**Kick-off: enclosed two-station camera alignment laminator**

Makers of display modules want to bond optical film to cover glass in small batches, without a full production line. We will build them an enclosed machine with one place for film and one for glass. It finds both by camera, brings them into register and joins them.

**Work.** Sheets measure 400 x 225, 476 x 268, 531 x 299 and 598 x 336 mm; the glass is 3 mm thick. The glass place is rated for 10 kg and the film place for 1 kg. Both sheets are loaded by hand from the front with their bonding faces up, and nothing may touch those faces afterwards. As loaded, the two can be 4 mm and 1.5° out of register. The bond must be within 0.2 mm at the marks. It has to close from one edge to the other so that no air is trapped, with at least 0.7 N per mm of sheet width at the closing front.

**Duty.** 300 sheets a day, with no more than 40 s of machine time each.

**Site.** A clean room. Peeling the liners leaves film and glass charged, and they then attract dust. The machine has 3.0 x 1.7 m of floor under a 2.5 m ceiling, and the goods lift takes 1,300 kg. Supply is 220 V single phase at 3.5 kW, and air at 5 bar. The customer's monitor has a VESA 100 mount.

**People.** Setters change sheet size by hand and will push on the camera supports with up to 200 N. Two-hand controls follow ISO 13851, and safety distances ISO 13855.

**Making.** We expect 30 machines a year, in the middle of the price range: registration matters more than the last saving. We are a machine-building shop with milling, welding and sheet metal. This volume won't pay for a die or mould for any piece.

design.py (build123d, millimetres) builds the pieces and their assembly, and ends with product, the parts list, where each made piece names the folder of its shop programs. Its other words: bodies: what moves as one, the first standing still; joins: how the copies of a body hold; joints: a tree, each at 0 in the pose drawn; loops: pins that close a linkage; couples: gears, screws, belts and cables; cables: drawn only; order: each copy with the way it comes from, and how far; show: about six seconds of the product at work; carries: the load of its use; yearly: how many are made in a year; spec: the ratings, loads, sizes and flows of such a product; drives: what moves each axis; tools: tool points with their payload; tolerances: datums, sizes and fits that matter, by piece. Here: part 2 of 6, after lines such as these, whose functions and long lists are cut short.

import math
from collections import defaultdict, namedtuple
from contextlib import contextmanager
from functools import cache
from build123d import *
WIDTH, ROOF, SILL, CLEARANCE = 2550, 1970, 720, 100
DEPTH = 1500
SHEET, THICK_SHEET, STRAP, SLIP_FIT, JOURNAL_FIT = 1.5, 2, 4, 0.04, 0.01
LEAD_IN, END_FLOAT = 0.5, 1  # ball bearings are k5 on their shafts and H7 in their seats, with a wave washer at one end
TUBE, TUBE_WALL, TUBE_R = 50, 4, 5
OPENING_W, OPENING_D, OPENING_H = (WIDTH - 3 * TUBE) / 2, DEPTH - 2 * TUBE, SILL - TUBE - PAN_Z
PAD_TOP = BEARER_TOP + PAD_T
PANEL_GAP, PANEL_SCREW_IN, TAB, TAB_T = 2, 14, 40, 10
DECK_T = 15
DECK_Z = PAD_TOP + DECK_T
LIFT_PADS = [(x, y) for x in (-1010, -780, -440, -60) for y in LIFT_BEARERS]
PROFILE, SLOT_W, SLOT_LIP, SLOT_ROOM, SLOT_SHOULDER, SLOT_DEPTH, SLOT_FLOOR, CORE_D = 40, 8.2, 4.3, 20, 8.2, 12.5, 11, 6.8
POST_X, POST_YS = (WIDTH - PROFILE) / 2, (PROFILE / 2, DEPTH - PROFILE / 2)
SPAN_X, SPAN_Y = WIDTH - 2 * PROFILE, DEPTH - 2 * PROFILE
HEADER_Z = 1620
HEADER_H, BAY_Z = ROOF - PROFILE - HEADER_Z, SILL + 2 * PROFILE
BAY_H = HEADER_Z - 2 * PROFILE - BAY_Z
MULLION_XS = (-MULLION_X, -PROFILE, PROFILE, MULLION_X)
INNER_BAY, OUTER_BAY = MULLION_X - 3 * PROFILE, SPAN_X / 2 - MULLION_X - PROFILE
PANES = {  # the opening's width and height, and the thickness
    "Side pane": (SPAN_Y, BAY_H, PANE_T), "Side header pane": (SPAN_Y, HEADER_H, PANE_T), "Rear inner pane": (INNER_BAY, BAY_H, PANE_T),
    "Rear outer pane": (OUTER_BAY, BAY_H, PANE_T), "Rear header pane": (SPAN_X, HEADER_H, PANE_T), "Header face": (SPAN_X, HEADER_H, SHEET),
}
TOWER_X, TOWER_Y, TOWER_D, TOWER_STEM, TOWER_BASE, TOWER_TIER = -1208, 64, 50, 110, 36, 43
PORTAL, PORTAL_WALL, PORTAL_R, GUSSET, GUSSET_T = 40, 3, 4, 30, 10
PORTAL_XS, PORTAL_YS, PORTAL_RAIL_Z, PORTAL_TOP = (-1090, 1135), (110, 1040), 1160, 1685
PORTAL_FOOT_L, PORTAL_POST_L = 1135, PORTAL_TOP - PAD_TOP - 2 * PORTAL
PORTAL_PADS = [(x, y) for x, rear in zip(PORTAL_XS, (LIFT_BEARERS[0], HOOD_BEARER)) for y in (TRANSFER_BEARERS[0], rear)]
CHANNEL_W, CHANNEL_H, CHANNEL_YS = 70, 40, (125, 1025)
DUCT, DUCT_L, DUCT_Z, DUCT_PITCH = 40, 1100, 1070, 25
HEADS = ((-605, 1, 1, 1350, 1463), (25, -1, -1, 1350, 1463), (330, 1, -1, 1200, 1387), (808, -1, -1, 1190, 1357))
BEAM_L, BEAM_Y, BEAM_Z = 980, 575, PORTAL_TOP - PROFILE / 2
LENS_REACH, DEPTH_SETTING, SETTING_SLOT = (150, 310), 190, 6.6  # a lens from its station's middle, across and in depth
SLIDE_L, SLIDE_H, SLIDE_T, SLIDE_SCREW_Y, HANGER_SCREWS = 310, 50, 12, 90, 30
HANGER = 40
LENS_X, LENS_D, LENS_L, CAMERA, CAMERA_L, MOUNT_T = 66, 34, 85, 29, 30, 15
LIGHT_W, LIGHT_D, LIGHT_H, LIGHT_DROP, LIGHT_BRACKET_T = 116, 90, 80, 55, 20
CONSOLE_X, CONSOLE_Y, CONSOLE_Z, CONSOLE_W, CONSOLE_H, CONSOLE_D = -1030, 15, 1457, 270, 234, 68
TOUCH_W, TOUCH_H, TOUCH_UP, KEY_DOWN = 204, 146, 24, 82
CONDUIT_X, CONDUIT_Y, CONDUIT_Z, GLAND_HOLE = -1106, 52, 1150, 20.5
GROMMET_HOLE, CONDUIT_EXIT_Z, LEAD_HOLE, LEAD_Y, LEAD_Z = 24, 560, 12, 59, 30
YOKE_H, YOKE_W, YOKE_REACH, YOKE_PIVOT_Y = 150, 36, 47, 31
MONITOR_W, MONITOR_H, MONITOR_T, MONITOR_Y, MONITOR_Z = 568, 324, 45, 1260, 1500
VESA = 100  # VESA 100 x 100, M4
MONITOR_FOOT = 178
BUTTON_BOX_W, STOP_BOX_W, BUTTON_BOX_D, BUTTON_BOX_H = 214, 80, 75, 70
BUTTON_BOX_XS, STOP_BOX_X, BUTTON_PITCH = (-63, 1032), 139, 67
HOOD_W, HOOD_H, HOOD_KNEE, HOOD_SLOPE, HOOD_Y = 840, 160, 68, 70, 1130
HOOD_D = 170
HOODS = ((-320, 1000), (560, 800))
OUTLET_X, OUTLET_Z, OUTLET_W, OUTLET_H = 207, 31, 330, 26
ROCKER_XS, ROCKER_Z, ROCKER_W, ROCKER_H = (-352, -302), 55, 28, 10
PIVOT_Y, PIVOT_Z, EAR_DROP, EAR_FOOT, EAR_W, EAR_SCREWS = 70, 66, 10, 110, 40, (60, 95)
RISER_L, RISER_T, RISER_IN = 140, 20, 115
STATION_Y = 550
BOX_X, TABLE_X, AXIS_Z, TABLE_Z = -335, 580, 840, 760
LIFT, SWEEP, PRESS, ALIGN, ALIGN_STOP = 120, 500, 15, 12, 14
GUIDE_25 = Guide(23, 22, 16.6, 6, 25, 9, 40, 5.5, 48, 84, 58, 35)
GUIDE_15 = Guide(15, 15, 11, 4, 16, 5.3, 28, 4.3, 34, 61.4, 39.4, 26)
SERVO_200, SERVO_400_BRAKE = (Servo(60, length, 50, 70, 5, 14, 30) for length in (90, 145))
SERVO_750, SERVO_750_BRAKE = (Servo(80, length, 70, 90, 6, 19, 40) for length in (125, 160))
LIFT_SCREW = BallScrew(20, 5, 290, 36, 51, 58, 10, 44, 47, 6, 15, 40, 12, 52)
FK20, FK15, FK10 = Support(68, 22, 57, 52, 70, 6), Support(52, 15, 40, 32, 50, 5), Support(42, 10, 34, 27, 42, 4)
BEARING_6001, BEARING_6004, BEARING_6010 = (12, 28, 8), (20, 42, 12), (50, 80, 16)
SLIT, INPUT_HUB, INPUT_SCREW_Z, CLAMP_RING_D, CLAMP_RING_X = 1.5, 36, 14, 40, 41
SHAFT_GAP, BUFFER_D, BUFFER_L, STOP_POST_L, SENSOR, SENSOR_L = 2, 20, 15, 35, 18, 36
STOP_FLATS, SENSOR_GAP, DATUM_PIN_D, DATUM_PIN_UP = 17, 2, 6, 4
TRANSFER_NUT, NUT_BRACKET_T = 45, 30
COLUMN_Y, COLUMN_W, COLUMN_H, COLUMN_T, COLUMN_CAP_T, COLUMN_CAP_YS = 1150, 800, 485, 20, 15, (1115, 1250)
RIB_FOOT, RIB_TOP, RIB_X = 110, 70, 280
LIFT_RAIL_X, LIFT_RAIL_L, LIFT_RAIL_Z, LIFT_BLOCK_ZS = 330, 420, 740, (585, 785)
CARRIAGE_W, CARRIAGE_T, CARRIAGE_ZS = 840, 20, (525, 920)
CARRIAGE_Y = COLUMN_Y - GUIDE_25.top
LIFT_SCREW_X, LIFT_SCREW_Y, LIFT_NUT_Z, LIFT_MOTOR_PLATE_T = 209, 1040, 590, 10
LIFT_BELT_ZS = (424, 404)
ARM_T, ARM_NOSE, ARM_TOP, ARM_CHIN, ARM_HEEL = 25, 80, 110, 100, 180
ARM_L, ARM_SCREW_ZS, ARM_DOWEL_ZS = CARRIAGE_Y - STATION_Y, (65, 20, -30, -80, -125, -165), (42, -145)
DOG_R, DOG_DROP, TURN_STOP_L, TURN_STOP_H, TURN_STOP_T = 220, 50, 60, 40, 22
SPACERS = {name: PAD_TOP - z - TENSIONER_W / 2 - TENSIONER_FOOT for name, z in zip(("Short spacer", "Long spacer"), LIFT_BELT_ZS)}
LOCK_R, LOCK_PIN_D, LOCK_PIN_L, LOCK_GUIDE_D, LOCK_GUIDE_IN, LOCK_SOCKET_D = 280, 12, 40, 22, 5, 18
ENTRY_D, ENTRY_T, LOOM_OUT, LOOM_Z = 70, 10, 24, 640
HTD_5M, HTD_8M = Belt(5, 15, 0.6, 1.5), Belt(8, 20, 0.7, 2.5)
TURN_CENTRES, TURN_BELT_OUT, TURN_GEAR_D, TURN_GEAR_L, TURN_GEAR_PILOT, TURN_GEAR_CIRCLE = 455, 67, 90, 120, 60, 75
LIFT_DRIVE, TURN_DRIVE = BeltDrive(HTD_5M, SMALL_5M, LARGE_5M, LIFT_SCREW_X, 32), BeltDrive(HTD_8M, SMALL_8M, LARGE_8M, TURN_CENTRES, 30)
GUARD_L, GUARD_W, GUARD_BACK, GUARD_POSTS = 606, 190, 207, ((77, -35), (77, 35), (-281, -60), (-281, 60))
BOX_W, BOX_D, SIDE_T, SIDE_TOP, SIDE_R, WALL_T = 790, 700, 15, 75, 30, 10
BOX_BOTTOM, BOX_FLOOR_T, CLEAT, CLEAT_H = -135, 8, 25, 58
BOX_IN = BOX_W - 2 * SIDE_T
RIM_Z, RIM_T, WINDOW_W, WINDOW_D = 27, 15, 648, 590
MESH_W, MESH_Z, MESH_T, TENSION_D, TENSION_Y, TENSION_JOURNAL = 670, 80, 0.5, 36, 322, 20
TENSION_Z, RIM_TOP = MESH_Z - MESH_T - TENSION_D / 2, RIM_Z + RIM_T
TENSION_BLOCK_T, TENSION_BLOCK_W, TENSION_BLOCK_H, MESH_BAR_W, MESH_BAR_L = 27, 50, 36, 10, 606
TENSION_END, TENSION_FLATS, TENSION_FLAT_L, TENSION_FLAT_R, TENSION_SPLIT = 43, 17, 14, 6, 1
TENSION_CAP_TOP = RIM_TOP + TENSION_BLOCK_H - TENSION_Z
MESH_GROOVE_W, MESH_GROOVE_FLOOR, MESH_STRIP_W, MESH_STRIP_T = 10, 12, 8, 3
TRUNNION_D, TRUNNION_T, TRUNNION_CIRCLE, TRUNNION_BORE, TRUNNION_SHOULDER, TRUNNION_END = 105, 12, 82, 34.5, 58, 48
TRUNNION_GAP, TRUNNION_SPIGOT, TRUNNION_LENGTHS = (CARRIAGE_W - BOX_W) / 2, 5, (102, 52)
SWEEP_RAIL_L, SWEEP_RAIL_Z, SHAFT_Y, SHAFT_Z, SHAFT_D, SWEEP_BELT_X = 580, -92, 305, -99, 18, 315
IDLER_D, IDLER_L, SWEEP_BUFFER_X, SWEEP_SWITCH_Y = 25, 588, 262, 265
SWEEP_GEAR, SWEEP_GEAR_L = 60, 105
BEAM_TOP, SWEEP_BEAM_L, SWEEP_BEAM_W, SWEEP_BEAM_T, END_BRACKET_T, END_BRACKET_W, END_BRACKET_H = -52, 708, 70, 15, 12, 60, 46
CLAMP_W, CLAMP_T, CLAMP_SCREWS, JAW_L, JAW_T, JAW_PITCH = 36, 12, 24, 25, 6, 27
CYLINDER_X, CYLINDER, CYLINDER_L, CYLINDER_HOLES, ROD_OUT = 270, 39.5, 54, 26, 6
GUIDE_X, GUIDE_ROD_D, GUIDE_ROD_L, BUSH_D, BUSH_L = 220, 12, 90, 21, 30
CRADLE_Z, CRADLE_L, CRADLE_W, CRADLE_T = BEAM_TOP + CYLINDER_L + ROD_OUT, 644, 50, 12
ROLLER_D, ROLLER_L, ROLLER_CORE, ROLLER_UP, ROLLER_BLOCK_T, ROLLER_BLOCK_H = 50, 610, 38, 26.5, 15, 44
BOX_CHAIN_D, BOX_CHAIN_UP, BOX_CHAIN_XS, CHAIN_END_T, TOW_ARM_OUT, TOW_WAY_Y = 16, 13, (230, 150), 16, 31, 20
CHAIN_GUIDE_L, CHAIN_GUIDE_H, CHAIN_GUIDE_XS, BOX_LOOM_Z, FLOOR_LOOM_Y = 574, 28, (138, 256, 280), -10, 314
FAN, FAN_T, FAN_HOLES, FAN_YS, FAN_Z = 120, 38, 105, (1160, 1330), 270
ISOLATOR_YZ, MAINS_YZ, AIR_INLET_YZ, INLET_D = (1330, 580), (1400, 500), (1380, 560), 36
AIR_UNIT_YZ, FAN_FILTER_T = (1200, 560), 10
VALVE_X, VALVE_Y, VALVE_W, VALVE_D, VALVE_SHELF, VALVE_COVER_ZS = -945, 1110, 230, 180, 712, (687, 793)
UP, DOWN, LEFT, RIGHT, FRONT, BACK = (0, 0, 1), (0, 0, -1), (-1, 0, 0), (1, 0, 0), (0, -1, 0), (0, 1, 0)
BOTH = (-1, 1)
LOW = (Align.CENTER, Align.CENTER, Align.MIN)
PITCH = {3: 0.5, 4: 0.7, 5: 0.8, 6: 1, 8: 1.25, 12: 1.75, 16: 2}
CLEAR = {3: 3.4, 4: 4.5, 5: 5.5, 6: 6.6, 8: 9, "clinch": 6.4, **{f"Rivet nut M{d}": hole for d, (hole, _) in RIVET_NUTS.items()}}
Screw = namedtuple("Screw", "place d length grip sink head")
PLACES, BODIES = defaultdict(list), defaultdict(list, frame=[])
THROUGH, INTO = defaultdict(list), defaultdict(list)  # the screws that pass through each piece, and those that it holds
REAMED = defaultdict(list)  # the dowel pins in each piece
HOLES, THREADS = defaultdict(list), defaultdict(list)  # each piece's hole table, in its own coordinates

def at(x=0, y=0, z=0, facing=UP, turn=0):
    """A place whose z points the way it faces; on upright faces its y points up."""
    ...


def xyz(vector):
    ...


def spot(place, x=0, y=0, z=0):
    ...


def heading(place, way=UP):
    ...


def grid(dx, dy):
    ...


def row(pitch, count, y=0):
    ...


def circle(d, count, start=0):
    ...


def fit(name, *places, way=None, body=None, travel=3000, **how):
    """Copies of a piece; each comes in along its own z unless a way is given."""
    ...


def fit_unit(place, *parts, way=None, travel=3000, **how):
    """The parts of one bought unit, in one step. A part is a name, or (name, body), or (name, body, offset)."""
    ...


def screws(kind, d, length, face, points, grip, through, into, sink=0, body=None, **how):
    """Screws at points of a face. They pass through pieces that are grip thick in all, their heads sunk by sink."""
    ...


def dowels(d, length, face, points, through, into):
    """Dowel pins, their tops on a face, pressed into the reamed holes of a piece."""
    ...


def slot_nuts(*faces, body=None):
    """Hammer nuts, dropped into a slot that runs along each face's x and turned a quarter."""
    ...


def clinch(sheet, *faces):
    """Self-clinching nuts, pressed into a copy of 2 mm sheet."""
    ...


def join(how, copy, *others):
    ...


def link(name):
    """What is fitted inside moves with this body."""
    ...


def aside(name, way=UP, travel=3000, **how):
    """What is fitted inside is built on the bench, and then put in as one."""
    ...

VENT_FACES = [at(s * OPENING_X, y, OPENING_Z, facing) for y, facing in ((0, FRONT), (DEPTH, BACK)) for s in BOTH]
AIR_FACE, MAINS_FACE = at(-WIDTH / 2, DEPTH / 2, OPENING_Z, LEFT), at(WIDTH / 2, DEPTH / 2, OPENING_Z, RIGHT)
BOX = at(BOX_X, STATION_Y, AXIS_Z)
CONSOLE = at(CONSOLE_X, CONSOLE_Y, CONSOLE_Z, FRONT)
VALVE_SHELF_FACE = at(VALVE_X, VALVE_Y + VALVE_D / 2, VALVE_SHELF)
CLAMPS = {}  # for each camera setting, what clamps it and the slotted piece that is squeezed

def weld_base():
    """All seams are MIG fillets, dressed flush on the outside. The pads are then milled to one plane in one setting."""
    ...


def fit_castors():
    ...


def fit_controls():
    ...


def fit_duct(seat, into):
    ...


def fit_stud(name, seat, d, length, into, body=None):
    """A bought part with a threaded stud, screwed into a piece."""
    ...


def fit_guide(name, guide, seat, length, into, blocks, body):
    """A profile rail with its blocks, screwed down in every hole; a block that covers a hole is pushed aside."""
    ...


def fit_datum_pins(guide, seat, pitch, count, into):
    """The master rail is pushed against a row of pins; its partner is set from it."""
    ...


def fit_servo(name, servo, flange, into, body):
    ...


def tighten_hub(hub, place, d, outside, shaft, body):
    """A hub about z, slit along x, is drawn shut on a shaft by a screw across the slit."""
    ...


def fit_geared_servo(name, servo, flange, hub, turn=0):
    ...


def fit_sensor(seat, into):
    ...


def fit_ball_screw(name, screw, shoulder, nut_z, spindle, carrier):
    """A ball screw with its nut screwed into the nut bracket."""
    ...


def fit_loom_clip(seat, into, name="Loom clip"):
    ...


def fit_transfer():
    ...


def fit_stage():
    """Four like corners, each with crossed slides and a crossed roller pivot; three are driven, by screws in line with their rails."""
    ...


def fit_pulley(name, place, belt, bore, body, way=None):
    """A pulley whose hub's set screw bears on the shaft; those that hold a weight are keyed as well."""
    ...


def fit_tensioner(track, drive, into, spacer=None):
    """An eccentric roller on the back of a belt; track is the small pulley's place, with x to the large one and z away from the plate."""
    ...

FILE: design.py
def fit_lift():
    with aside("lift"):
        fit("Lift deck", at(BOX_X, LIFT_SCREW_Y, PAD_TOP))
        under = at(BOX_X, COLUMN_Y + COLUMN_T / 2, PAD_TOP, DOWN)
        fit("Column", at(BOX_X, COLUMN_Y + COLUMN_T, DECK_Z, FRONT), way=UP)
        screws("Cap", 8, 35, under, row(150, 6), DECK_T, "Lift deck", "Column")
        for s in BOTH:
            x = BOX_X + s * RIB_X
            fit("Column rib", at(x - COLUMN_T / 2, COLUMN_Y + COLUMN_T, DECK_Z, RIGHT), way=UP)
            screws("Cap", 8, 35, at(x, COLUMN_Y + COLUMN_T + 65, PAD_TOP, DOWN, 90), row(60, 2), DECK_T, "Lift deck", "Column rib")
            screws("Cap", 8, 25, at(x, COLUMN_Y, DECK_Z + COLUMN_H / 2, FRONT, 90), row(190, 3), COLUMN_T, "Column", "Column rib", 9)
            seat = at(BOX_X + s * LIFT_RAIL_X, COLUMN_Y, LIFT_RAIL_Z, FRONT, 90)
            if s < 0:
                fit_datum_pins(GUIDE_25, seat, 180, 3, "Column")
            fit_guide("Lift", GUIDE_25, seat, LIFT_RAIL_L, "Column", [z - LIFT_RAIL_Z for z in LIFT_BLOCK_ZS], "fork")
            post = at(BOX_X + s * 120, CARRIAGE_Y - CARRIAGE_T / 2, DECK_Z)
            fit_stud("Stop post", post, 6, 10, "Lift deck")
            fit_stud("Buffer", post * Pos(0, 0, STOP_POST_L), 6, 10, "Stop post")
        for z in (LIFT_BLOCK_ZS[0] - 25, LIFT_BLOCK_ZS[1] + LIFT + 25):
            fit_sensor(at(BOX_X + LIFT_RAIL_X + GUIDE_25.block_w / 2 + SENSOR_GAP + SENSOR_L / 2, COLUMN_Y, z, FRONT, 180), "Column")
        shoulders = {f"lift screw {side}": at(BOX_X + s * LIFT_SCREW_X, LIFT_SCREW_Y, DECK_Z + FK15.flange_t) for s, side in zip(BOTH, ("left", "right"))}
        for spindle, shoulder in shoulders.items():
            fit_unit(shoulder, "Lift support bearing", ("Lift support sleeve", spindle))
            screws("Cap", FK15.screw, 20, shoulder, circle(FK15.circle, 4, 45), FK15.flange_t, "Lift support bearing", "Lift deck", FK15.screw)
        with link("fork"):
            with aside("lift carriage"):
                fit("Lift carriage", at(BOX_X, CARRIAGE_Y, CARRIAGE_ZS[0], FRONT))
                fit_loom_clip(at(55, CARRIAGE_Y - CARRIAGE_T, LOOM_Z, FRONT), "Lift carriage")
                for spindle, shoulder in shoulders.items():
                    with aside(spindle, FRONT):
                        fit_ball_screw("Lift", LIFT_SCREW, shoulder, LIFT_NUT_Z - shoulder.position.Z, spindle, "fork")
                    back = at(shoulder.position.X, CARRIAGE_Y, LIFT_NUT_Z + NUT_BRACKET_T / 2, BACK)
                    screws("Cap", 8, 25, back, row(64, 2), CARRIAGE_T, "Lift carriage", "Lift nut bracket", 9)
            for s in BOTH:
                for z in LIFT_BLOCK_ZS:
                    face = at(BOX_X + s * LIFT_RAIL_X, CARRIAGE_Y - CARRIAGE_T, z, FRONT)
                    screws("Cap", 6, 20, face, grid(GUIDE_25.holes, GUIDE_25.holes), CARRIAGE_T, "Lift carriage", "Lift block", 7)
        cap = at(BOX_X, COLUMN_Y + COLUMN_T / 2, DECK_Z + COLUMN_H)
        fit("Column cap", cap)
        screws("Cap", 6, 20, cap * Pos(0, 0, COLUMN_CAP_T), row(240, 4) + row(2 * RIB_X, 2, 65), COLUMN_CAP_T, "Column cap", "Column", 7)
        INTO["Column rib"].extend(INTO["Column"][-2:])
        flange = at(BOX_X, LIFT_SCREW_Y, PAD_TOP, DOWN)
        fit("Lift motor plate", flange)
        screws("Cap", 6, 20, flange * Pos(0, 0, LIFT_MOTOR_PLATE_T), grid(130, 76), LIFT_MOTOR_PLATE_T, "Lift motor plate", "Lift deck")
        fit_servo("Lift", SERVO_750_BRAKE, flange, "Lift motor plate", "lift rotor")
        fit_pulley("Lift motor pulley", at(BOX_X, LIFT_SCREW_Y, LIFT_BELT_ZS[0]), HTD_5M, SERVO_750.shaft, "lift rotor", DOWN)
        for (spindle, shoulder), z, s, spacer in zip(shoulders.items(), LIFT_BELT_ZS, BOTH, SPACERS):
            fit_pulley("Lift screw pulley", at(shoulder.position.X, LIFT_SCREW_Y, z), HTD_5M, LIFT_SCREW.end, spindle, DOWN)
            track = at(BOX_X, LIFT_SCREW_Y, z, DOWN, 90 - 90 * s)
            fit("Lift belt", track, in_place="wound")  # endless: it goes on slack with its pulley
            fit_tensioner(track, LIFT_DRIVE, "Lift deck", spacer)
    screws("Button", 8, 25, at(z=DECK_Z), LIFT_PADS, DECK_T, "Lift deck", "Deck pad")


def fit_box_side(s):
    """A side plate with its rail and trunnion; its seats slide over the bearings of the two shafts."""
    inner, outer = BOX * at(s * BOX_IN / 2, facing=LEFT if s > 0 else RIGHT), BOX * at(s * BOX_W / 2, facing=RIGHT if s > 0 else LEFT)
    with aside(f"box side {s}", heading(outer)):
        plate = fit("Box side", inner * Pos(0, 0, -SIDE_T))
        fit_guide("Sweep", GUIDE_15, inner * Pos(0, SWEEP_RAIL_Z), SWEEP_RAIL_L, "Box side", [s * SWEEP / 2], "sweep carriage")
        if s > 0:
            fit("Shaft wave washer", *[inner * Pos(y, z, -BEARING_6001[2]) for y, z in row(2 * SHAFT_Y, 2, SHAFT_Z)], travel=20)
            for y, z in row(2 * SWEEP_SWITCH_Y, 2, SWEEP_RAIL_Z + GUIDE_15.block_w / 2 + SENSOR_GAP + SENSOR_L / 2):
                fit_sensor(inner * at(y, z, turn=-90), "Box side")  # it looks down on the block's steel
            for y in (90, 220):
                fit_loom_clip(inner * Pos(-y, BOX_LOOM_Z), "Box side")
        with link("sweep carriage"):
            bracket = inner * Pos(s * SWEEP / 2, SWEEP_RAIL_Z, GUIDE_15.top)
            fit("Beam bracket", bracket)
            screws("Cap", 4, 16, bracket * Pos(0, 0, END_BRACKET_T), grid(GUIDE_15.holes, GUIDE_15.holes), END_BRACKET_T, "Beam bracket", "Sweep block")
        for socket in fit("Lock socket", *[outer * Pos(x, y, -SIDE_T) for x, y in row(2 * LOCK_R, 2)]):  # in the right side they only plug the holes
            join("press", socket, plate)
        trunnion = "Cable trunnion" if s > 0 else "Drive trunnion"
        fit(trunnion, outer)
        screws("Cap", 8, 25, outer * Pos(0, 0, TRUNNION_T), circle(TRUNNION_CIRCLE, 6), TRUNNION_T, trunnion, "Box side")


def fit_shaft_ends(shaft, y, body):
    """A pulley at each end; each bearing is then pressed on by its inner ring."""
    for s in BOTH:
        fit_pulley("Sweep pulley", BOX * at(s * SWEEP_BELT_X, y, SHAFT_Z, LEFT if s > 0 else RIGHT), HTD_5M, SHAFT_D, body, (s, 0, 0))
        shoulder = BOX * at((s * (BOX_IN - END_FLOAT) - END_FLOAT) / 2, y, SHAFT_Z, RIGHT if s > 0 else LEFT)
        _, race = fit_unit(shoulder, "Shaft bearing outer ring", ("Shaft bearing inner ring", body))
        join("press", race, shaft)


def fit_roller_carriage():
    centre = BOX * Pos(0, -SWEEP / 2)
    beam_top, beam_under = centre * Pos(0, 0, BEAM_TOP), centre * at(z=BEAM_TOP - SWEEP_BEAM_T, facing=DOWN)
    with aside("roller carriage"), link("sweep carriage"):
        fit("Sweep beam", beam_top * Pos(0, 0, -SWEEP_BEAM_T))
        for s in BOTH:
            fit_unit(beam_top * at(s * CYLINDER_X, turn=180), "Press cylinder", ("Press cylinder rod", "cradle"))
            screws("Cap", 5, 16, beam_under * Pos(s * CYLINDER_X, 0), grid(CYLINDER_HOLES, CYLINDER_HOLES), SWEEP_BEAM_T, "Sweep beam", "Press cylinder", 6)
            fit("Ball bush", beam_top * Pos(s * GUIDE_X, 0))
            screws("Cap", 4, 16, beam_top * Pos(s * GUIDE_X, 0, 6), circle(32, 4, 45), 6, "Ball bush", "Sweep beam")
        fit("Tow arm", centre * at(BOX_CHAIN_XS[1], 0, BOX_BOTTOM + BOX_CHAIN_UP, FRONT), way=DOWN)
        screws("Cap", 4, 25, beam_top * Pos(BOX_CHAIN_XS[1] - TOW_ARM_OUT, -CHAIN_END_T / 2), row(16, 2), SWEEP_BEAM_T, "Sweep beam", "Tow arm")
        with link("cradle"):
            top = centre * Pos(0, 0, CRADLE_Z + CRADLE_T)
            fit("Guide rod", *[centre * Pos(s * GUIDE_X, 0, CRADLE_Z) for s in BOTH])
            fit("Roller cradle", centre * Pos(0, 0, CRADLE_Z))
            screws("Cap", 6, 16, top, row(2 * GUIDE_X, 2), CRADLE_T, "Roller cradle", "Guide rod", 6.5)
            screws("Cap", 6, 16, top, row(2 * CYLINDER_X, 2), CRADLE_T, "Roller cradle", "Press cylinder rod", 6.5)
            with aside("roller"):
                axis = top * at(z=ROLLER_UP, facing=RIGHT)
                core = fit("Roller core", axis, body="roller")
                join("glue", fit("Roller sleeve", axis, body="roller"), core)
                for s in BOTH:
                    inward = top * at(s * CRADLE_L / 2, 0, ROLLER_UP, LEFT if s > 0 else RIGHT)
                    seat = inward * Pos(0, 0, ROLLER_BLOCK_T - BEARING_6001[2])
                    _, race = fit_unit(seat, "Shaft bearing outer ring", ("Shaft bearing inner ring", "roller"), way=(s, 0, 0))
                    join("press", race, core)
                    fit("Roller block", inward, way=(s, 0, 0))
            screws("Cap", 4, 16, centre * at(z=CRADLE_Z, facing=DOWN), grid(CRADLE_L - ROLLER_BLOCK_T, CRADLE_W - 14), CRADLE_T, "Roller cradle", "Roller block", 4.5)
    with link("sweep carriage"):
        screws("Cap", 5, 25, beam_top, grid(BOX_IN - 2 * GUIDE_15.top - END_BRACKET_T, 46), SWEEP_BEAM_T, "Sweep beam", "Beam bracket")
        for s in BOTH:
            seat = beam_under * Pos(s * SWEEP_BELT_X, 0)
            fit("Belt clamp", seat, way=BACK, travel=100)
            for y, _ in row(-JAW_PITCH, 2):  # a toothed plate for each end of the belt, drawn along its slots to tension it
                jaw = seat * Pos(0, y, CLAMP_T + HTD_5M.back)
                fit("Belt clamp plate", jaw, way=BACK, travel=100)
                screws("Cap", 4, 30, jaw * Pos(0, 0, JAW_T), row(CLAMP_SCREWS, 2), CLAMP_T + HTD_5M.back + JAW_T, "Belt clamp", "Sweep beam")


def fit_mesh():
    """Each end of the mesh is clamped in a roller's groove, and the three come off as one. A spanner on the rollers' flats winds it
    to 25 N/cm, which is 30 N m; two caps hold 70. Its sides lie loose on the bars. It is coated airtight round its window;
    masking film shuts what a smaller film leaves open of that, and its edge guides the film.
    """
    axes = [BOX * at(0, -TENSION_Y, TENSION_Z, RIGHT), BOX * at(0, TENSION_Y, TENSION_Z, LEFT)]
    for seal in fit("Roller seal", *[BOX * Pos(0, s * TENSION_Y, RIM_TOP) for s in BOTH]):
        join("glue", seal, "Box rim-1")
    with aside("mesh"):
        rollers = fit("Tension roller", *axes)
        fit("Mesh", BOX * Pos(0, 0, TENSION_Z), in_place="wound")
        for axis in axes:
            fit("Mesh strip", axis * Pos(MESH_GROOVE_FLOOR + MESH_T + MESH_STRIP_T / 2, 0), way=heading(axis, RIGHT), travel=20)
            face = axis * at(MESH_GROOVE_FLOOR + MESH_T + MESH_STRIP_T, facing=RIGHT, turn=90)
            screws("Button", 3, 10, face, row(90, 8), MESH_T + MESH_STRIP_T, ["Mesh strip", "Mesh"], "Tension roller")
    for block, roller in zip(PLACES["Tension block"], 2 * rollers):
        cap = fit("Tension cap", block, way=UP)
        top = block * Pos(0, TENSION_CAP_TOP, TENSION_BLOCK_T / 2) * Rot(-90, 0, 0)
        screws("Cap", 6, 25, top, row(34, 2), TENSION_CAP_TOP + TENSION_SPLIT / 2, "Tension cap", "Tension block", 6.5)
        join("clamp", cap, roller)


def fit_suction_box():
    rear = BOX * at(0, BOX_D / 2, facing=BACK)
    fit("Box rear wall", rear * Pos(0, 0, -WALL_T))
    gearbox = BOX * at(0, SHAFT_Y, SHAFT_Z, BACK)
    _, hollow, sun = fit_unit(gearbox, "Sweep gearbox", ("Sweep gearbox output", "drive shaft"), ("Sweep gearbox input", "sweep rotor"), way=FRONT)
    screws("Button", 5, 20, rear * Pos(0, SHAFT_Z), grid(44, 44), WALL_T, "Box rear wall", "Sweep gearbox")
    fit_geared_servo("Sweep", SERVO_400_BRAKE, gearbox * Pos(0, 0, -SWEEP_GEAR_L), sun, 90)
    shaft = fit("Cross shaft", BOX * at(-END_FLOAT / 2, SHAFT_Y, SHAFT_Z, RIGHT), body="drive shaft")
    for s in BOTH:
        tighten_hub(hollow, BOX * at(s * CLAMP_RING_X, SHAFT_Y, SHAFT_Z, RIGHT), SHAFT_D, CLAMP_RING_D, shaft, "drive shaft")
    fit_shaft_ends(shaft, SHAFT_Y, "drive shaft")
    fit_box_side(-1)
    with aside("idler shaft", RIGHT):
        idler = fit("Idler shaft", BOX * at(-END_FLOAT / 2, -SHAFT_Y, SHAFT_Z, RIGHT), body="idler shaft")
        fit_shaft_ends(idler, -SHAFT_Y, "idler shaft")
    fit("Sweep belt", *[BOX * at(s * SWEEP_BELT_X, -SHAFT_Y, SHAFT_Z, RIGHT) for s in BOTH], in_place="wound")  # open-ended, drawn closed
    fit_box_side(1)
    fit("Box front wall", BOX * at(0, WALL_T - BOX_D / 2, facing=FRONT))
    sides = [BOX * at(-BOX_W / 2, facing=LEFT), BOX * at(BOX_W / 2, facing=RIGHT)]
    for end, wall, facing in ((-1, "Box front wall", BACK), (1, "Box rear wall", FRONT)):
        for s, side in zip(BOTH, sides):
            screws("Cap", 5, 20, side * at(s * end * (BOX_D - WALL_T) / 2, (BOX_BOTTOM + RIM_Z) / 2, turn=90), row(52, 3), SIDE_T, "Box side", wall)
            post = BOX * at(s * SWEEP_BUFFER_X, end * (BOX_D / 2 - WALL_T), BEAM_TOP - SWEEP_BEAM_T / 2, facing)
            fit_stud("Stop post", post, 6, 10, wall)
            fit_stud("Buffer", post * Pos(0, 0, STOP_POST_L), 6, 10, "Stop post")
    for s in BOTH:
        cleat = BOX * Pos(s * (BOX_IN - CLEAT) / 2, WALL_T + (CLEAT - BOX_D) / 2, RIM_Z - CLEAT_H / 2)
        fit("Corner cleat", cleat * at(0, CLEAT / 2, facing=FRONT), way=UP)
        screws("Button", 5, 20, cleat * at(0, -CLEAT / 2 - WALL_T, facing=FRONT, turn=90), row(22, 2), WALL_T, "Box front wall", "Corner cleat")
    fit_roller_carriage()
    with aside("box rim"):
        fit("Box rim", BOX * Pos(0, 0, RIM_Z))
        for x, _ in row(MESH_W - MESH_BAR_W, 2):
            fit("Mesh bar", BOX * at(x - MESH_BAR_W / 2, 0, RIM_TOP, RIGHT), way=UP)
            screws("Button", 4, 25, BOX * at(x, 0, RIM_Z, DOWN, 90), row(180, 4), RIM_T, "Box rim", "Mesh bar")
        for x, y in grid(MESH_W + 1 + TENSION_BLOCK_T, 2 * TENSION_Y):
            fit("Tension block", BOX * at(x - TENSION_BLOCK_T / 2, y, TENSION_Z, RIGHT), way=UP)
            screws("Cap", 4, 20, BOX * at(x, y, RIM_Z, DOWN), grid(18, 38), RIM_T, "Box rim", "Tension block", 4.5)
    for side in sides:
        screws("Cap", 6, 20, side * Pos(0, RIM_Z + RIM_T / 2), row(190, 4), SIDE_T, "Box side", "Box rim", 7)
    screws("Cap", 5, 16, BOX * Pos(0, WALL_T + (CLEAT - BOX_D) / 2, RIM_TOP), row(BOX_IN - CLEAT, 2), RIM_T, "Box rim", "Corner cleat", 6)
    fit_mesh()
    under = BOX * at(z=BOX_BOTTOM - BOX_FLOOR_T, facing=DOWN)
    with aside("box floor", DOWN):
        fit("Box floor", BOX * Pos(0, 0, BOX_BOTTOM - BOX_FLOOR_T))
        floor = BOX * Pos(0, 0, BOX_BOTTOM)
        fit("Chain anchor", floor * at(BOX_CHAIN_XS[0], 0, BOX_CHAIN_UP, FRONT), way=UP)
        screws("Button", 4, 16, under * Pos(BOX_CHAIN_XS[0], CHAIN_END_T / 2), row(32, 2), BOX_FLOOR_T, "Box floor", "Chain anchor")
        fit("Chain guide", floor)
        screws("Button", 4, 8, floor * at(CHAIN_GUIDE_XS[2] - 10, 0, SHEET, turn=90), row(250, 3), SHEET, "Chain guide", "Box floor")
        for x in (BOX_CHAIN_XS[1], CHAIN_GUIDE_XS[2]):
            fit_loom_clip(floor * Pos(x, FLOOR_LOOM_Y), "Box floor", "Floor clip")
    for s in BOTH:
        screws("Button", 5, 20, under * at(s * (BOX_W - SIDE_T) / 2, turn=90), row(170, 4), BOX_FLOOR_T, "Box floor", "Box side")
        screws("Button", 5, 20, under, row(200, 4, s * (BOX_D - WALL_T) / 2), BOX_FLOOR_T, "Box floor", "Box front wall" if s > 0 else "Box rear wall")


def fit_lock():
    """A pin holds the box at each end of its turn. The roller's 490 N, 250 from the axis, put 440 N on it, and none on the belt."""
    inward = BOX * at(-CARRIAGE_W / 2 - ARM_T, LOCK_R, facing=RIGHT)
    join("press", fit("Lock guide bush", inward * Pos(0, 0, LOCK_GUIDE_IN), way=LEFT), "Left arm-1")
    with aside("lock cylinder", LEFT):
        fit_unit(inward * Pos(0, 0, -CYLINDER_L), "Lock cylinder", ("Lock cylinder rod", "lock pin"))
        fit_stud("Lock pin", inward * Pos(0, 0, ROD_OUT), 6, 8, "Lock cylinder rod", "lock pin")
    screws("Cap", 4, 60, inward * at(z=-CYLINDER_L, facing=DOWN), grid(CYLINDER_HOLES, CYLINDER_HOLES), CYLINDER_L, "Lock cylinder", "Left arm")


def fit_turnover():
    """The box hangs between two arms. They are screwed to the lift carriage, set until the mesh lies parallel to the table, reamed with it and pinned."""
    left = BOX * at(-BOX_W / 2, facing=LEFT)
    with aside("fork arms"):
        with link("box"):
            fit_suction_box()
        with link("fork"):
            for s, name, trunnion in ((-1, "Left arm", "Drive trunnion-1"), (1, "Right arm", "Cable trunnion-1")):
                outward = BOX * at(s * CARRIAGE_W / 2, facing=RIGHT if s > 0 else LEFT)
                for x, y in row(2 * DOG_R, 2, -DOG_DROP):
                    fit_stud("Stop dog", outward * Pos(x, y, -TRUNNION_GAP), 6, 10, "Box side", "box")
                _, race = fit_unit(outward, "Trunnion bearing outer ring", ("Trunnion bearing inner ring", "box"))
                join("press", race, trunnion)
                with aside(name, heading(outward)):
                    fit(name, outward)
                    if s > 0:
                        fit("Trunnion wave washer", outward * Pos(0, 0, BEARING_6010[2]), way=LEFT, travel=30)
                    stop = outward * at(s * DOG_R, facing=DOWN)
                    fit("Turnover stop", stop)
                    screws("Cap", 6, 25, stop * Pos(0, 0, TURN_STOP_T), row(TURN_STOP_L - 22, 2), TURN_STOP_T, "Turnover stop", name, 8)
                    for end, facing in zip(BOTH, (FRONT, BACK)):  # a dog meets a buffer's face 1.7 degrees past each end of the turn
                        fit_stud("Buffer", stop * at(0, end * TURN_STOP_H / 2, TRUNNION_GAP / 2, facing), 6, 10, "Turnover stop")
            gearbox = BOX * at(-CARRIAGE_W / 2, TURN_CENTRES, facing=LEFT)
            _, _, sun = fit_unit(gearbox, "Turnover gearbox", ("Turnover gearbox output", "turnover pinion"), ("Turnover gearbox input", "turnover rotor"), path=[[100, 0, 0], [0, 0, 400]])
            screws("Cap", 6, 30, gearbox * Pos(0, 0, ARM_T), circle(TURN_GEAR_CIRCLE, 4, 45), ARM_T, "Left arm", "Turnover gearbox", 7)
            fit_geared_servo("Turnover", SERVO_400_BRAKE, gearbox * Pos(0, 0, -TURN_GEAR_L), sun)
            track = left * Pos(-TURN_CENTRES, 0, TURN_BELT_OUT)
            fit_pulley("Turnover pinion", track, HTD_8M, 20, "turnover pinion")
            fit_pulley("Turnover pulley", left * Pos(0, 0, TURN_BELT_OUT), HTD_8M, TRUNNION_END, "box")
            fit("Turnover belt", track, in_place="wound")  # endless: it goes on slack with its pulley
            fit_tensioner(track, TURN_DRIVE, "Left arm")
            fit_lock()
            guard = left * Pos(-GUARD_BACK, 0, TRUNNION_GAP + ARM_T + STOP_POST_L + SHEET)
            for x, y in GUARD_POSTS:
                fit_stud("Stop post", guard * Pos(x, y, -STOP_POST_L - SHEET), 6, 10, "Left arm")
            fit("Belt guard", guard)
            screws("Button", 6, 10, guard, GUARD_POSTS, SHEET, "Belt guard", "Stop post")
            fit("Cable entry plate", BOX * at(BOX_W / 2 + TRUNNION_LENGTHS[1], facing=RIGHT), body="box")
            fit_loom_clip(BOX * at(CARRIAGE_W / 2 + ARM_T, ARM_L - 210, facing=RIGHT), "Right arm")
            fit_unit(left * at(z=TRUNNION_LENGTHS[0], turn=50), "Swivel elbow", ("Swivel spigot", "box"))
    with link("fork"):
        for s, name in ((-1, "Left arm"), (1, "Right arm")):
            face = BOX * at(s * (CARRIAGE_W / 2 + ARM_T), ARM_L - CARRIAGE_T / 2, facing=RIGHT if s > 0 else LEFT)
            screws("Cap", 8, 35, face, [(0, z) for z in ARM_SCREW_ZS], ARM_T, name, "Lift carriage", 9)
            dowels(8, 40, face, [(0, z) for z in ARM_DOWEL_ZS], [name], "Lift carriage")


def fit_hoods():
    for (x, z), support in zip(HOODS, ("Column cap", "Hood beam")):
        hood = at(x, HOOD_Y, z)
        ears = [hood * at(s * HOOD_W / 2, PIVOT_Y, -EAR_DROP, turn=90 + 90 * s) for s in BOTH]
        raised = RISER_T if support == "Column cap" else 0
        for ear in ears:
            if raised:
                fit("Hood riser", ear * Pos(RISER_IN, 0, -RISER_T))
            fit("Hood ear", ear)
            screws("Button", 6, 35 if raised else 16, ear * Pos(0, 0, STRAP), [(x, 0) for x in EAR_SCREWS], STRAP + raised, ["Hood ear", "Hood riser"], support)
        with aside(f"hood on {support}", BACK):
            tray = fit("Hood tray", hood)
            clinch(tray, *[hood * at(s * (HOOD_W / 2 - THICK_SHEET), PIVOT_Y, PIVOT_Z, LEFT if s > 0 else RIGHT) for s in BOTH])
            join("snap", fit("Lead grommet", hood * at(0, HOOD_D - SHEET, LEAD_Z, BACK)), tray)
            under = hood * at(facing=DOWN)
            for s in BOTH:
                fit_unit(hood * Pos(s * OUTLET_X, 85, THICK_SHEET), "Cross-flow fan", "Cross-flow impeller")
                screws("Button", 4, 10, under * Pos(s * OUTLET_X, -85), row(300, 2), THICK_SHEET, "Hood tray", "Cross-flow fan")
            fit("Ionising bar", hood * Pos(0, 16, THICK_SHEET))
            screws("Button", 4, 10, under * Pos(0, -16), row(360, 2), THICK_SHEET, "Hood tray", "Ionising bar")
            shell = fit("Hood shell", hood)
            screws("Button", 4, 10, hood * at(0, HOOD_D, HOOD_H - 16, BACK), row(260, 4), SHEET, "Hood shell", "Hood tray")
            for x in ROCKER_XS:
                join("snap", fit("Rocker switch", hood * at(x, 0, ROCKER_Z, FRONT)), shell)
        for s in BOTH:
            knob = hood * at(s * (HOOD_W / 2 + STRAP), PIVOT_Y, PIVOT_Z, RIGHT if s > 0 else LEFT)
            fit_knob("Hood knob", knob, 10, STRAP, "Hood ear", None)  # the hood tilts a few degrees here, and is drawn clamped


def fit_knob(name, face, length, grip, through, into):
    screw = Screw(face, 5, length, grip, 0, 0)
    THROUGH[through].append(screw)
    INTO[into].append(screw)
    fit(name, face, travel=length + 5)

def fit_air():
    stand = at(VALVE_X, VALVE_Y, DECK_Z)
    with aside("valve stand"):
        fit("Valve stand", stand)
        back = stand * at(0, STRAP, 150, BACK)
        fit("Dump valve", back)
        screws("Cap", 4, 8, back * Pos(0, 0, 4), row(76, 2), 4, "Dump valve", "Valve stand")
    screws("Cap", 6, 16, stand * Pos(0, -25, STRAP), row(180, 2), STRAP, "Valve stand", "Lift deck")
    for name, x, y, pitch in (("Valve manifold", -45, -35, 110), ("Precision regulator", 70, -35, 56), ("Vacuum ejector", -70, 50, 60),
                              ("Pressure switch", 0, 50, 44), ("Pressure switch", 42, 50, 44), ("Pressure switch", 84, 50, 44)):
        seat = VALVE_SHELF_FACE * at(x, y, turn=90 if name == "Pressure switch" else 0)
        fit(name, seat)
        screws("Cap", 4, 8, seat * Pos(0, 0, 4), row(pitch, 2), 4, name, "Valve stand")
    fit("Valve cover", at(VALVE_X, VALVE_Y, VALVE_COVER_ZS[1]))
    screws("Button", 4, 6, at(VALVE_X, VALVE_Y - SHEET, VALVE_COVER_ZS[0] + 7, FRONT), row(180, 2), SHEET, "Valve cover", "Valve stand")


def fit_portal():
    """The cameras hang from a welded portal that stands on the deck bearers, clear of the enclosure."""
    foot_top, middle_y, middle_x = PAD_TOP + PORTAL, sum(PORTAL_YS) / 2, sum(PORTAL_XS) / 2
    with aside("portal"):
        rear_posts, tops = [], []
        post_z = (foot_top + PORTAL_TOP - PORTAL) / 2
        for x, front_name in zip(PORTAL_XS, ("Portal cable post", "Portal post")):
            foot = fit("Portal foot", at(x, PORTAL_YS[0] + (PORTAL_FOOT_L - PORTAL) / 2, foot_top - PORTAL / 2, BACK), way=UP)
            front = fit(front_name, at(x, PORTAL_YS[0], post_z))
            rear_posts.append(fit("Portal duct post", at(x, PORTAL_YS[1], post_z, turn=90 if x < 0 else 0)))
            rail = fit("Portal side rail", at(x, middle_y, PORTAL_RAIL_Z, BACK), way=UP)
            tops.append(fit("Portal top rail", at(x, middle_y, PORTAL_TOP - PORTAL / 2, BACK), way=UP))
            for post, y, facing in ((front, PORTAL_YS[0] + PORTAL / 2, RIGHT), (rear_posts[-1], PORTAL_YS[1] - PORTAL / 2, LEFT)):
                join("weld", post, foot, rail, tops[-1])
                weld_gussets(at(x, y, PORTAL_RAIL_Z, facing), post, rail)
        rail = fit("Portal cross rail", at(middle_x, PORTAL_YS[1], PORTAL_RAIL_Z, RIGHT), way=BACK)
        for post, x, s, facing in zip(rear_posts, PORTAL_XS, (1, -1), (FRONT, BACK)):
            join("weld", post, rail)
            weld_gussets(at(x + s * PORTAL / 2, PORTAL_YS[1], PORTAL_RAIL_Z, facing), post, rail)
        for y in CHANNEL_YS:
            join("weld", fit("Camera channel", at(middle_x, y, PORTAL_TOP)), *tops)
        for seat in (at(PORTAL_XS[0] - PORTAL / 2, PORTAL_YS[1], DUCT_Z, LEFT), at(PORTAL_XS[1], PORTAL_YS[1] + PORTAL / 2, DUCT_Z, BACK)):
            fit_duct(seat, "Portal duct post")
    for x, y in PORTAL_PADS:
        screws("Cap", 8, 12, at(x, y, foot_top, turn=90), row(20, 2), PORTAL, "Portal foot", "Portal pad", PORTAL - PORTAL_WALL)


def weld_gussets(corner, post, rail):
    for s in BOTH:
        join("weld", fit("Portal gusset", corner * Rot(90 - 90 * s, 0, 0) * Pos(0, PORTAL / 2, -GUSSET_T / 2), travel=60), post, rail)


def head_place(head):
    """The lower end of a head's hanger; its x points to the camera."""
    x, side, _, light_z, _ = head
    return at(x, STATION_Y, light_z + LIGHT_H + LIGHT_DROP, turn=90 - 90 * side)


def station_of(head):
    return min(BOX_X, TABLE_X, key=lambda x: abs(x - head[0]))


def hanger_of(head):
    return "Short camera hanger" if station_of(head) == BOX_X else "Camera hanger"


def across_range(head):
    x, side, *_ = head
    return sorted(station_of(head) - side * (offset + LENS_X) - x for offset in LENS_REACH)


def fit_camera_head(number, head):
    x, _, side, _, lens_z = head
    hanger, toward = head_place(head), LEFT if side > 0 else RIGHT
    beam_x = x + side * (HANGER / 2 + SLIDE_T + PROFILE / 2)
    beam, slide = f"camera beam {number}", f"camera slide {number}"
    with aside(f"camera beam {number}", FRONT), link(beam):
        rail = fit("Camera beam", at(beam_x, BEAM_Y, BEAM_Z, BACK))
        slot_nuts(*[at(beam_x, y, PORTAL_TOP, turn=90) for y in CHANNEL_YS])
        flank = at(beam_x - side * PROFILE / 2, STATION_Y, BEAM_Z, toward)
        fit("Slot nut bar", flank, way=FRONT, body=slide)
        for end in [flank * Pos(*point) for point in row(SLIDE_L + 2 * DEPTH_SETTING + STOP_FLATS, 2)]:
            slot_nuts(end)
            fit("Stop dog", end * Rot(0, 0, 90), travel=15)
    with link(beam):
        CLAMPS[number, "across"] = screws("Cap", 6, 16, at(beam_x, 0, PORTAL_TOP + STRAP), [(0, y) for y in CHANNEL_YS], STRAP, [], None), "Camera channel-1"
    with link(slide):
        CLAMPS[number, "depth"] = [fit("Camera slide", flank, travel=60)], rail
        screws("Cap", 6, 20, flank * Pos(0, 0, SLIDE_T), row(2 * SLIDE_SCREW_Y, 2), SLIDE_T, "Camera slide", None)
    with aside(f"camera head {number}", path=[[-side * 160, 0, 0], [0, 0, 1000]]), link(f"camera head {number}"):
        tube = fit(hanger_of(head), hanger)
        fit("Light bracket", hanger * at(0, LIGHT_BRACKET_T / 2, facing=FRONT))
        outside = hanger * at(-HANGER / 2 - 6, facing=LEFT)
        fit_knob("Light knob", outside * Pos(0, 14), 16, 6, "Light bracket", hanger_of(head))
        screws("Button", 5, 16, outside, [(0, 32)], 6, "Light bracket", hanger_of(head))
        fit_unit(hanger * Pos(LENS_X, 0, -LIGHT_DROP - LIGHT_H), "Coaxial light", "Coaxial light glass", way=DOWN)
        screws("Cap", 4, 12, hanger * at(facing=LEFT), [(0, -LIGHT_DROP - 20), (0, -LIGHT_DROP - 60)], LENS_X - LIGHT_W / 2, "Light bracket", "Coaxial light")
        mount_z = lens_z + LENS_L - hanger.position.Z
        with aside(f"camera {number}", heading(hanger, RIGHT)):
            fit("Camera mount", hanger * Pos(HANGER / 2, 0, mount_z))
            fit("Camera", hanger * Pos(LENS_X, 0, mount_z))
            screws("Cap", 3, 30, hanger * at(HANGER / 2, 0, mount_z + MOUNT_T / 2, LEFT), row(20, 2), LENS_X - (HANGER + CAMERA) / 2, "Camera mount", "Camera", 5)
            fit("Lens", hanger * Pos(LENS_X, 0, mount_z), way=DOWN)
        screws("Button", 6, 50, hanger * at(-HANGER / 2, 0, mount_z + MOUNT_T / 2, LEFT), [(0, 0)], HANGER, [], "Camera mount")
    face = at(x - side * HANGER / 2, STATION_Y, BEAM_Z, toward, 90)
    CLAMPS[number, "height"] = screws("Button", 6, 50, face, row(HANGER_SCREWS, 2), HANGER, [], "Camera slide", body=slide), tube


def fit_rail(name, place, length, deep=False, way=UP, nuts=()):
    """A rail with a screw in each core; the heads slide along the slots of its neighbours and are tightened through key holes."""
    with aside(f"{name} {len(PLACES[name]) + 1}", way):
        fit(name, place)
        slot_nuts(*nuts)
        for end in (place * Pos(0, 0, length / 2 + SLOT_LIP), place * at(z=-length / 2 - SLOT_LIP, facing=DOWN)):
            screws("Button", 8, 20, end, [(0, s * PROFILE / 2) for s in BOTH] if deep else [(0, 0)], SLOT_LIP, [], name)


def fit_pane(name, middle):
    """A pane in the slots, with a rubber channel laid round its edge."""
    with aside(f"{name} {len(PLACES[name]) + 1}"):
        fit(name, middle * Pos(0, 0, -PANES[name][2] / 2))
        fit(f"{name} gasket", middle, in_place="wound")


def fit_enclosure():
    middle_z, bay_z, header_z = (SILL + ROOF) / 2, BAY_Z + BAY_H / 2, HEADER_Z + HEADER_H / 2
    for name, y in zip(("Front post", "Rear post"), POST_YS):
        fit(name, *[at(s * POST_X, y, middle_z) for s in BOTH])
    for s, facing in zip(BOTH, (LEFT, RIGHT)):
        x, y = s * POST_X, DEPTH / 2
        underside, points = at(x, y, SILL, DOWN, 90), row(400, 4)
        fit_rail("Side bottom rail", at(x, y, SILL + PROFILE, BACK), SPAN_Y, True, nuts=[underside * Pos(*point) for point in points])
        screws("Cap", 6, 16, underside * Pos(0, 0, TUBE), points, TUBE, "Side top tube", None, TUBE - TUBE_WALL)
        fit_pane("Side pane", at(x, y, bay_z, facing))
        fit_rail("Side header rail", at(x, y, HEADER_Z - PROFILE, BACK), SPAN_Y, True)
        fit_pane("Side header pane", at(x, y, header_z, facing))
        fit_rail("Side top rail", at(x, y, ROOF - PROFILE / 2, BACK), SPAN_Y)
    y = POST_YS[1]
    with aside("rear wall"):
        fit_rail("Rear rail", at(0, y, SILL + PROFILE, RIGHT), SPAN_X, True)
        for x in MULLION_XS:
            fit_rail("Mullion", at(x, y, bay_z, turn=90), BAY_H, True, RIGHT)
        for s in BOTH:
            fit_pane("Rear inner pane", at(s * (2 * PROFILE + INNER_BAY / 2), y, bay_z, BACK))
            fit_pane("Rear outer pane", at(s * (SPAN_X - OUTER_BAY) / 2, y, bay_z, BACK))
        fit_rail("Rear rail", at(0, y, HEADER_Z - PROFILE, RIGHT), SPAN_X, True, RIGHT)
    fit_pane("Rear header pane", at(0, y, header_z, BACK))
    fit_rail("Long rail", at(0, y, ROOF - PROFILE / 2, RIGHT), SPAN_X)
    fit_rail("Long rail", at(0, POST_YS[0], HEADER_Z - PROFILE / 2, RIGHT), SPAN_X)
    fit_pane("Header face", at(0, POST_YS[0], header_z, FRONT))
    fit_rail("Long rail", at(0, POST_YS[0], ROOF - PROFILE / 2, RIGHT), SPAN_X)


def fit_roof():
    tiers = [(f"Tower {colour} lamp", None, Pos(0, 0, TOWER_STEM + TOWER_BASE + i * TOWER_TIER)) for i, colour in enumerate(("green", "amber", "red"))]
    for s, name in zip(BOTH, ("Left roof", "Right roof")):
        points = [(s * x, y) for x in (60, 620, 1130) for y in POST_YS]
        slot_nuts(*[at(x, y, ROOF) for x, y in points])
        with aside(name):
            fit(name, at(0, DEPTH / 2, ROOF, turn=90 - 90 * s))
            if s * TOWER_X > 0:
                fit_unit(at(TOWER_X, TOWER_Y, ROOF + SHEET), "Tower stem", *tiers)
                fit("Tower nut", at(TOWER_X, TOWER_Y, ROOF, DOWN))
        screws("Button", 6, 12, at(z=ROOF + SHEET), points, SHEET, name, None)


def fit_panel_unit(name, face, *parts, t=THICK_SHEET):
    """A button or gland, drawn against its panel by its nut."""
    fit_unit(face, name, *parts, travel=60)
    fit(f"{name} nut", face * at(z=-t, facing=DOWN), travel=50)


def fit_operator_units():
    foot = at(0, DEPTH - PROFILE, MONITOR_Z - MONITOR_FOOT, FRONT)
    slot_nuts(*[foot * at(x, turn=90) for x, _ in row(PROFILE, 2)])
    with aside("monitor", path=[[0, -30, 0], [0, 0, 1000]]):
        fit("Monitor bracket", at(0, MONITOR_Y + MONITOR_T, MONITOR_Z))
        join("glue", *fit_unit(at(0, MONITOR_Y, MONITOR_Z, FRONT), "Monitor", "Monitor screen"))  # as sold, on foam tape
        screws("Cap", 4, 12, at(0, MONITOR_Y + MONITOR_T + STRAP, MONITOR_Z, BACK), grid(VESA, VESA), STRAP, "Monitor bracket", "Monitor")
    screws("Cap", 6, 16, foot * Pos(0, 0, STRAP), row(PROFILE, 2), STRAP, "Monitor bracket", None)
    flank, wall_x = at(-SPAN_X / 2, POST_YS[0], CONSOLE_Z, RIGHT, 90), CONSOLE_X - CONSOLE_W / 2
    slot_nuts(*[flank * Pos(*point) for point in row(80, 2)])
    fit("Post yoke", at(-SPAN_X / 2, POST_YS[0] + 2, CONSOLE_Z), way=FRONT)
    screws("Cap", 6, 16, flank * Pos(0, 0, STRAP), row(80, 2), STRAP, "Post yoke", None)
    with aside("console", FRONT):
        clinch(fit("Console box", CONSOLE), *[at(wall_x + THICK_SHEET, YOKE_PIVOT_Y + 9, CONSOLE_Z + z, RIGHT) for z, _ in row(80, 2)])
        fit("Console yoke", at(wall_x, YOKE_PIVOT_Y + 9, CONSOLE_Z, turn=180), way=LEFT)
        screws("Button", 5, 10, at(wall_x - STRAP, YOKE_PIVOT_Y + 9, CONSOLE_Z, LEFT, 90), row(80, 2), STRAP, "Console yoke", None)
        fit_panel_unit("Cable gland", at(CONDUIT_X, CONDUIT_Y, CONSOLE_Z - CONSOLE_H / 2, DOWN))
        join("glue", *fit_unit(CONSOLE * Pos(0, TOUCH_UP), "Touch panel", "Touch screen"))
        fit("Touch panel clamp", CONSOLE * Pos(0, TOUCH_UP), way=BACK)
        screws("Button", 4, 10, CONSOLE * at(0, TOUCH_UP, -32, DOWN), row(160, 2), 2, "Touch panel clamp", "Touch panel")
        fit_panel_unit("Key switch", CONSOLE * Pos(0, -KEY_DOWN))
        with aside("console back", BACK):
            fit("Console back", CONSOLE * Pos(0, 0, -CONSOLE_D))
        for s, facing in zip(BOTH, (DOWN, UP)):
            screws("Button", 4, 10, at(CONSOLE_X, CONSOLE_Y + CONSOLE_D - 12, CONSOLE_Z + s * CONSOLE_H / 2, facing), row(80, 2), THICK_SHEET, "Console box", "Console back")
    for s, facing in zip(BOTH, (DOWN, UP)):
        pivot = at((wall_x - SPAN_X / 2) / 2, YOKE_PIVOT_Y, CONSOLE_Z + s * YOKE_H / 2, facing)  # the console swings here, and is drawn clamped
        screws("Cap", 6, 16, pivot, [(0, 0)], 2 * STRAP, ["Post yoke", "Console yoke"], None)
        fit("Yoke nut", pivot * at(z=-2 * STRAP, facing=DOWN), travel=20)
    for s, z, facing in ((-1, CONDUIT_Z, LEFT), (1, CONDUIT_EXIT_Z, RIGHT)):
        join("snap", fit("Post grommet", at(PORTAL_XS[0] + s * PORTAL / 2, PORTAL_YS[0], z, facing), travel=30), "Portal cable post-1")
    for x, name, width in [(x, "Button box", BUTTON_BOX_W) for x in BUTTON_BOX_XS] + [(STOP_BOX_X, "Stop box", STOP_BOX_W)]:
        box = at(x, 0, SILL)
        base = fit(f"{name} base", box, way=FRONT)
        for point in row(BUTTON_PITCH, width // BUTTON_PITCH, LEAD_Y):
            join("snap", fit("Lead grommet", box * Pos(*point, THICK_SHEET), travel=100), base)
        screws("Button", 5, 12, box * Pos(0, TUBE / 2, THICK_SHEET), row(width - 32, 2), THICK_SHEET, f"{name} base", "Sill tube")
        with aside(f"{name} at {x}", path=[[0, 0, 100], [0, -200, 0]]):
            top = box * Pos(0, BUTTON_BOX_D / 2, BUTTON_BOX_H)
            fit(f"{name} cover", box)
            if name == "Button box":
                fit_panel_unit("Start button", top * Pos(-BUTTON_PITCH, 0), "Start button cap")
                fit_panel_unit("Vacuum button", top, "Vacuum button cap")
            fit_panel_unit("Emergency stop", top * Pos(BUTTON_PITCH if name == "Button box" else 0, 0), "Emergency stop head")
        screws("Button", 4, 10, box * at(0, BUTTON_BOX_D, 15, BACK), row(width / 2, 2), THICK_SHEET, f"{name} cover", f"{name} base", path=[[0, 12, 0], [0, 0, 130], [0, -300, 0]])


def side_point(face, y, z):
    """A point of the machine's side, in a side panel's coordinates."""
    return tuple(spot(face.inverse(), face.position.X, y, z)[:2])


def close_panels():
    inside = Pos(0, 0, -SHEET)
    fit("Vent panel", *[face * inside for face in VENT_FACES])
    with aside("air panel", LEFT):
        fit("Air panel", AIR_FACE * inside)
        fit_panel_unit("Air inlet", AIR_FACE * Pos(*side_point(AIR_FACE, *AIR_INLET_YZ)), t=SHEET)
        seat = AIR_FACE * Pos(*side_point(AIR_FACE, *AIR_UNIT_YZ))
        fit("Air preparation unit", seat)
        screws("Cap", 4, 12, seat * Pos(0, 0, 4), row(146, 2), 4, "Air preparation unit", "Air panel")
    with aside("mains panel", RIGHT):
        fit("Mains panel", MAINS_FACE * inside)
        for y in FAN_YS:
            seat = MAINS_FACE * Pos(*side_point(MAINS_FACE, y, FAN_Z))
            fit("Cabinet fan", seat * inside, way=LEFT)
            fit("Fan filter", seat)
            screws("Button", 4, 20, seat * Pos(0, 0, FAN_FILTER_T), grid(FAN_HOLES, FAN_HOLES), FAN_FILTER_T + SHEET, ["Fan filter", "Mains panel"], "Cabinet fan")
        seat = MAINS_FACE * Pos(*side_point(MAINS_FACE, *MAINS_YZ))
        fit("Mains inlet", seat * inside, way=LEFT)
        screws("Button", 4, 10, seat, grid(40, 40), SHEET, "Mains panel", "Mains inlet")
        earth = seat * Pos(0, 70)  # on a spot masked from the coat
        screws("Button", 6, 10, earth, [(0, 0)], SHEET + 1, "Mains panel", None)
        fit("Earth tag", earth * at(z=-SHEET, facing=DOWN, turn=180), travel=20)
        fit("Earth nut", earth * at(z=-SHEET - 1, facing=DOWN), travel=20)
        seat = MAINS_FACE * Pos(*side_point(MAINS_FACE, *ISOLATOR_YZ))
        fit("Isolator", seat * inside, way=LEFT)
        fit("Isolator handle", seat)
        screws("Button", 4, 16, seat * Pos(0, 0, 3), grid(48, 48), 3 + SHEET, ["Isolator handle", "Mains panel"], "Isolator")
    for face, name, width in [(face, "Vent panel", OPENING_W) for face in VENT_FACES] + [(AIR_FACE, "Air panel", OPENING_D), (MAINS_FACE, "Mains panel", OPENING_D)]:
        screws("Button", 6, 12, face, grid(width - 2 * PANEL_SCREW_IN, OPENING_H - 2 * PANEL_SCREW_IN), SHEET, name, "Panel tab")


weld_base()
fit_castors()
fit_controls()
fit_transfer()
fit_stage()
fit_lift()
fit_turnover()
fit_air()
fit_hoods()
fit_portal()
for number, head in enumerate(HEADS, 1):
    fit_camera_head(number, head)
fit_enclosure()
fit_operator_units()
fit_roof()
close_panels()


# ------------------------------------------------------------------ Features that many pieces share


def rod(d, start, way, length):
    return Solid.make_cylinder(d / 2, length, Plane(start, z_dir=way))


def thread(name, male, d, start, end, pitch=None):
    entry = {"male": male, "d": d, "pitch": pitch or PITCH[d], "from": xyz(start), "to": xyz(end)}
    if entry not in THREADS[name]:
        THREADS[name].append(entry)


def screws_at(name, table, blank):
    """The screws of a table that meet any copy of a piece: each one's start and way in the piece, and the depths of the faces on its axis."""
    box, found = blank.bounding_box(), {}
    for place in PLACES[name]:
        back = place.inverse()
        for screw in table[name]:
            own = back * screw.place
            start, way = own.position, Vector(heading(own, DOWN))
            tip = start + way * (screw.sink + screw.length)
            if all(min(a, b) < high and max(a, b) > low for a, b, low, high in zip(start, tip, box.min, box.max)):
                found.setdefault((*xyz(start), *xyz(way)), (screw, start, way))
    for screw, start, way in found.values():
        yield screw, start, way, sorted((point - start).dot(way) for point, _ in blank.find_intersection_points(Axis(start, way)))


def screw_holes(name, piece, bought=False):
    """The hole series of a piece: clearance holes, counterbores, tapped and reamed holes for the screws and pins of the layout."""
    holes, tools = [], []
    for screw, start, way, faces in screws_at(name, THROUGH, piece.part):
        inside = [depth for depth in faces if -0.01 < depth < screw.grip + 0.01]
        if len(inside) > 1:
            holes.append({"at": xyz(start), "along": xyz(way), "d": CLEAR[screw.d], "depth": screw.grip, "through": True})
            if screw.sink > inside[0] + 0.01:
                holes[-1].update(bore=math.ceil(screw.head + 0.5), sink=screw.sink)
    for screw, start, way, faces in screws_at(name, INTO, piece.part):
        pitch, mouth, engaged = PITCH[screw.d], start + way * screw.grip, screw.sink + screw.length - screw.grip
        wall = min([depth - screw.grip for depth in faces if depth > screw.grip + 0.01], default=math.inf)
        tapped = engaged + 1 if bought else math.ceil(engaged + 2 * pitch)
        drilled = tapped if bought else tapped + math.ceil(3 * pitch)
        through = wall < drilled + (0 if bought else 0.3 * screw.d + 1)
        tapped, drilled = (round(wall, 3),) * 2 if through else (tapped, drilled)
        holes.append({"at": xyz(mouth), "along": xyz(way), "d": round(screw.d - pitch + 0.01, 1), "depth": drilled, "through": through, "tap": screw.d, "tap_depth": tapped})
        thread(name, False, screw.d, mouth, mouth + way * tapped)
    for pin, start, way, faces in screws_at(name, REAMED, piece.part):
        mouth, end = [depth for depth in faces if depth > -0.01][:2]
        holes.append({"at": xyz(start + way * mouth), "along": xyz(way), "d": pin.d, "depth": round(min(end, pin.length + 2) - mouth, 3), "through": end < pin.length, "ream": pin.d})
    for hole in holes:
        for d, depth in (("d", "depth"), ("bore", "sink"), ("tap", "tap_depth")):
            if d in hole:
                tools.append(rod(hole[d], hole["at"], hole["along"], hole[depth]))
        if "ream" in hole and not hole["through"]:  # the drill's point
            floor = Vector(hole["at"]) + Vector(hole["along"]) * hole["depth"]
            tools.append(Solid.make_cone(hole["d"] / 2, 0, 0.3 * hole["d"], Plane(floor, z_dir=hole["along"])))
    if tools:
        add(tools, mode=Mode.SUBTRACT)
    HOLES[name] = holes


def cross_holes(name, d, starts, way, depth):
    """Plain drilled holes, added to a piece's hole series."""
    add([rod(d, start, way, depth) for start in starts], mode=Mode.SUBTRACT)
    HOLES[name] += [{"at": xyz(start), "along": list(way), "d": d, "depth": depth, "through": True} for start in starts]


def bore(d, points=((0, 0),), z=-500, depth=1000, plane=Plane.XY):
    """Round holes or pockets along a plane's normal, from z upward; right through if no depth is given."""
    with Locations(*[plane.location * Pos(x, y, z) for x, y in points]):
        Cylinder(d / 2, depth, align=LOW, mode=Mode.SUBTRACT)


def bearing_seat(d, points, face, depth):
    """An H7 seat with a lead-in, from a face at that z; a negative depth goes down."""
    bore(d, points, min(face, face + depth), abs(depth))
    with Locations(*[at(x, y, face, UP if depth > 0 else DOWN) for x, y in points]):
        Cone(d / 2 + LEAD_IN, d / 2, LEAD_IN, align=LOW, mode=Mode.SUBTRACT)


def disc(d, z, height, points=((0, 0),), plane=Plane.XY):
    with Locations(*[plane.location * Pos(x, y, z) for x, y in points]):
        Cylinder(d / 2, height, align=LOW)


def slab(length, width, z, height, points=((0, 0),), r=0, plane=Plane.XY, mode=Mode.ADD):
    """Rectangles, with corner radius r, extruded from z along a plane's normal."""
    with BuildSketch(plane.offset(z)) as outline:
        with Locations(*points):
            RectangleRounded(length, width, r) if r else Rectangle(length, width)
    extrude(outline.sketch, amount=height, dir=plane.z_dir, mode=mode)


def prism(corners, z, height, r=0, plane=Plane.XY, mode=Mode.ADD):
    """A polygon, with corner radius r, extruded from z along a plane's normal."""
    with BuildSketch(plane.offset(z)) as outline:
        Polygon(*corners, align=None)
        if r:
            fillet(outline.vertices(), r)
    extrude(outline.sketch, amount=height, dir=plane.z_dir, mode=mode)


def slots(length, width, points, z, depth, turn=0, plane=Plane.XY):
    with BuildSketch(plane.offset(z)) as outline:
        with Locations(*points):
            SlotOverall(length, width, rotation=turn)
    extrude(outline.sketch, amount=depth, dir=plane.z_dir, mode=Mode.SUBTRACT)
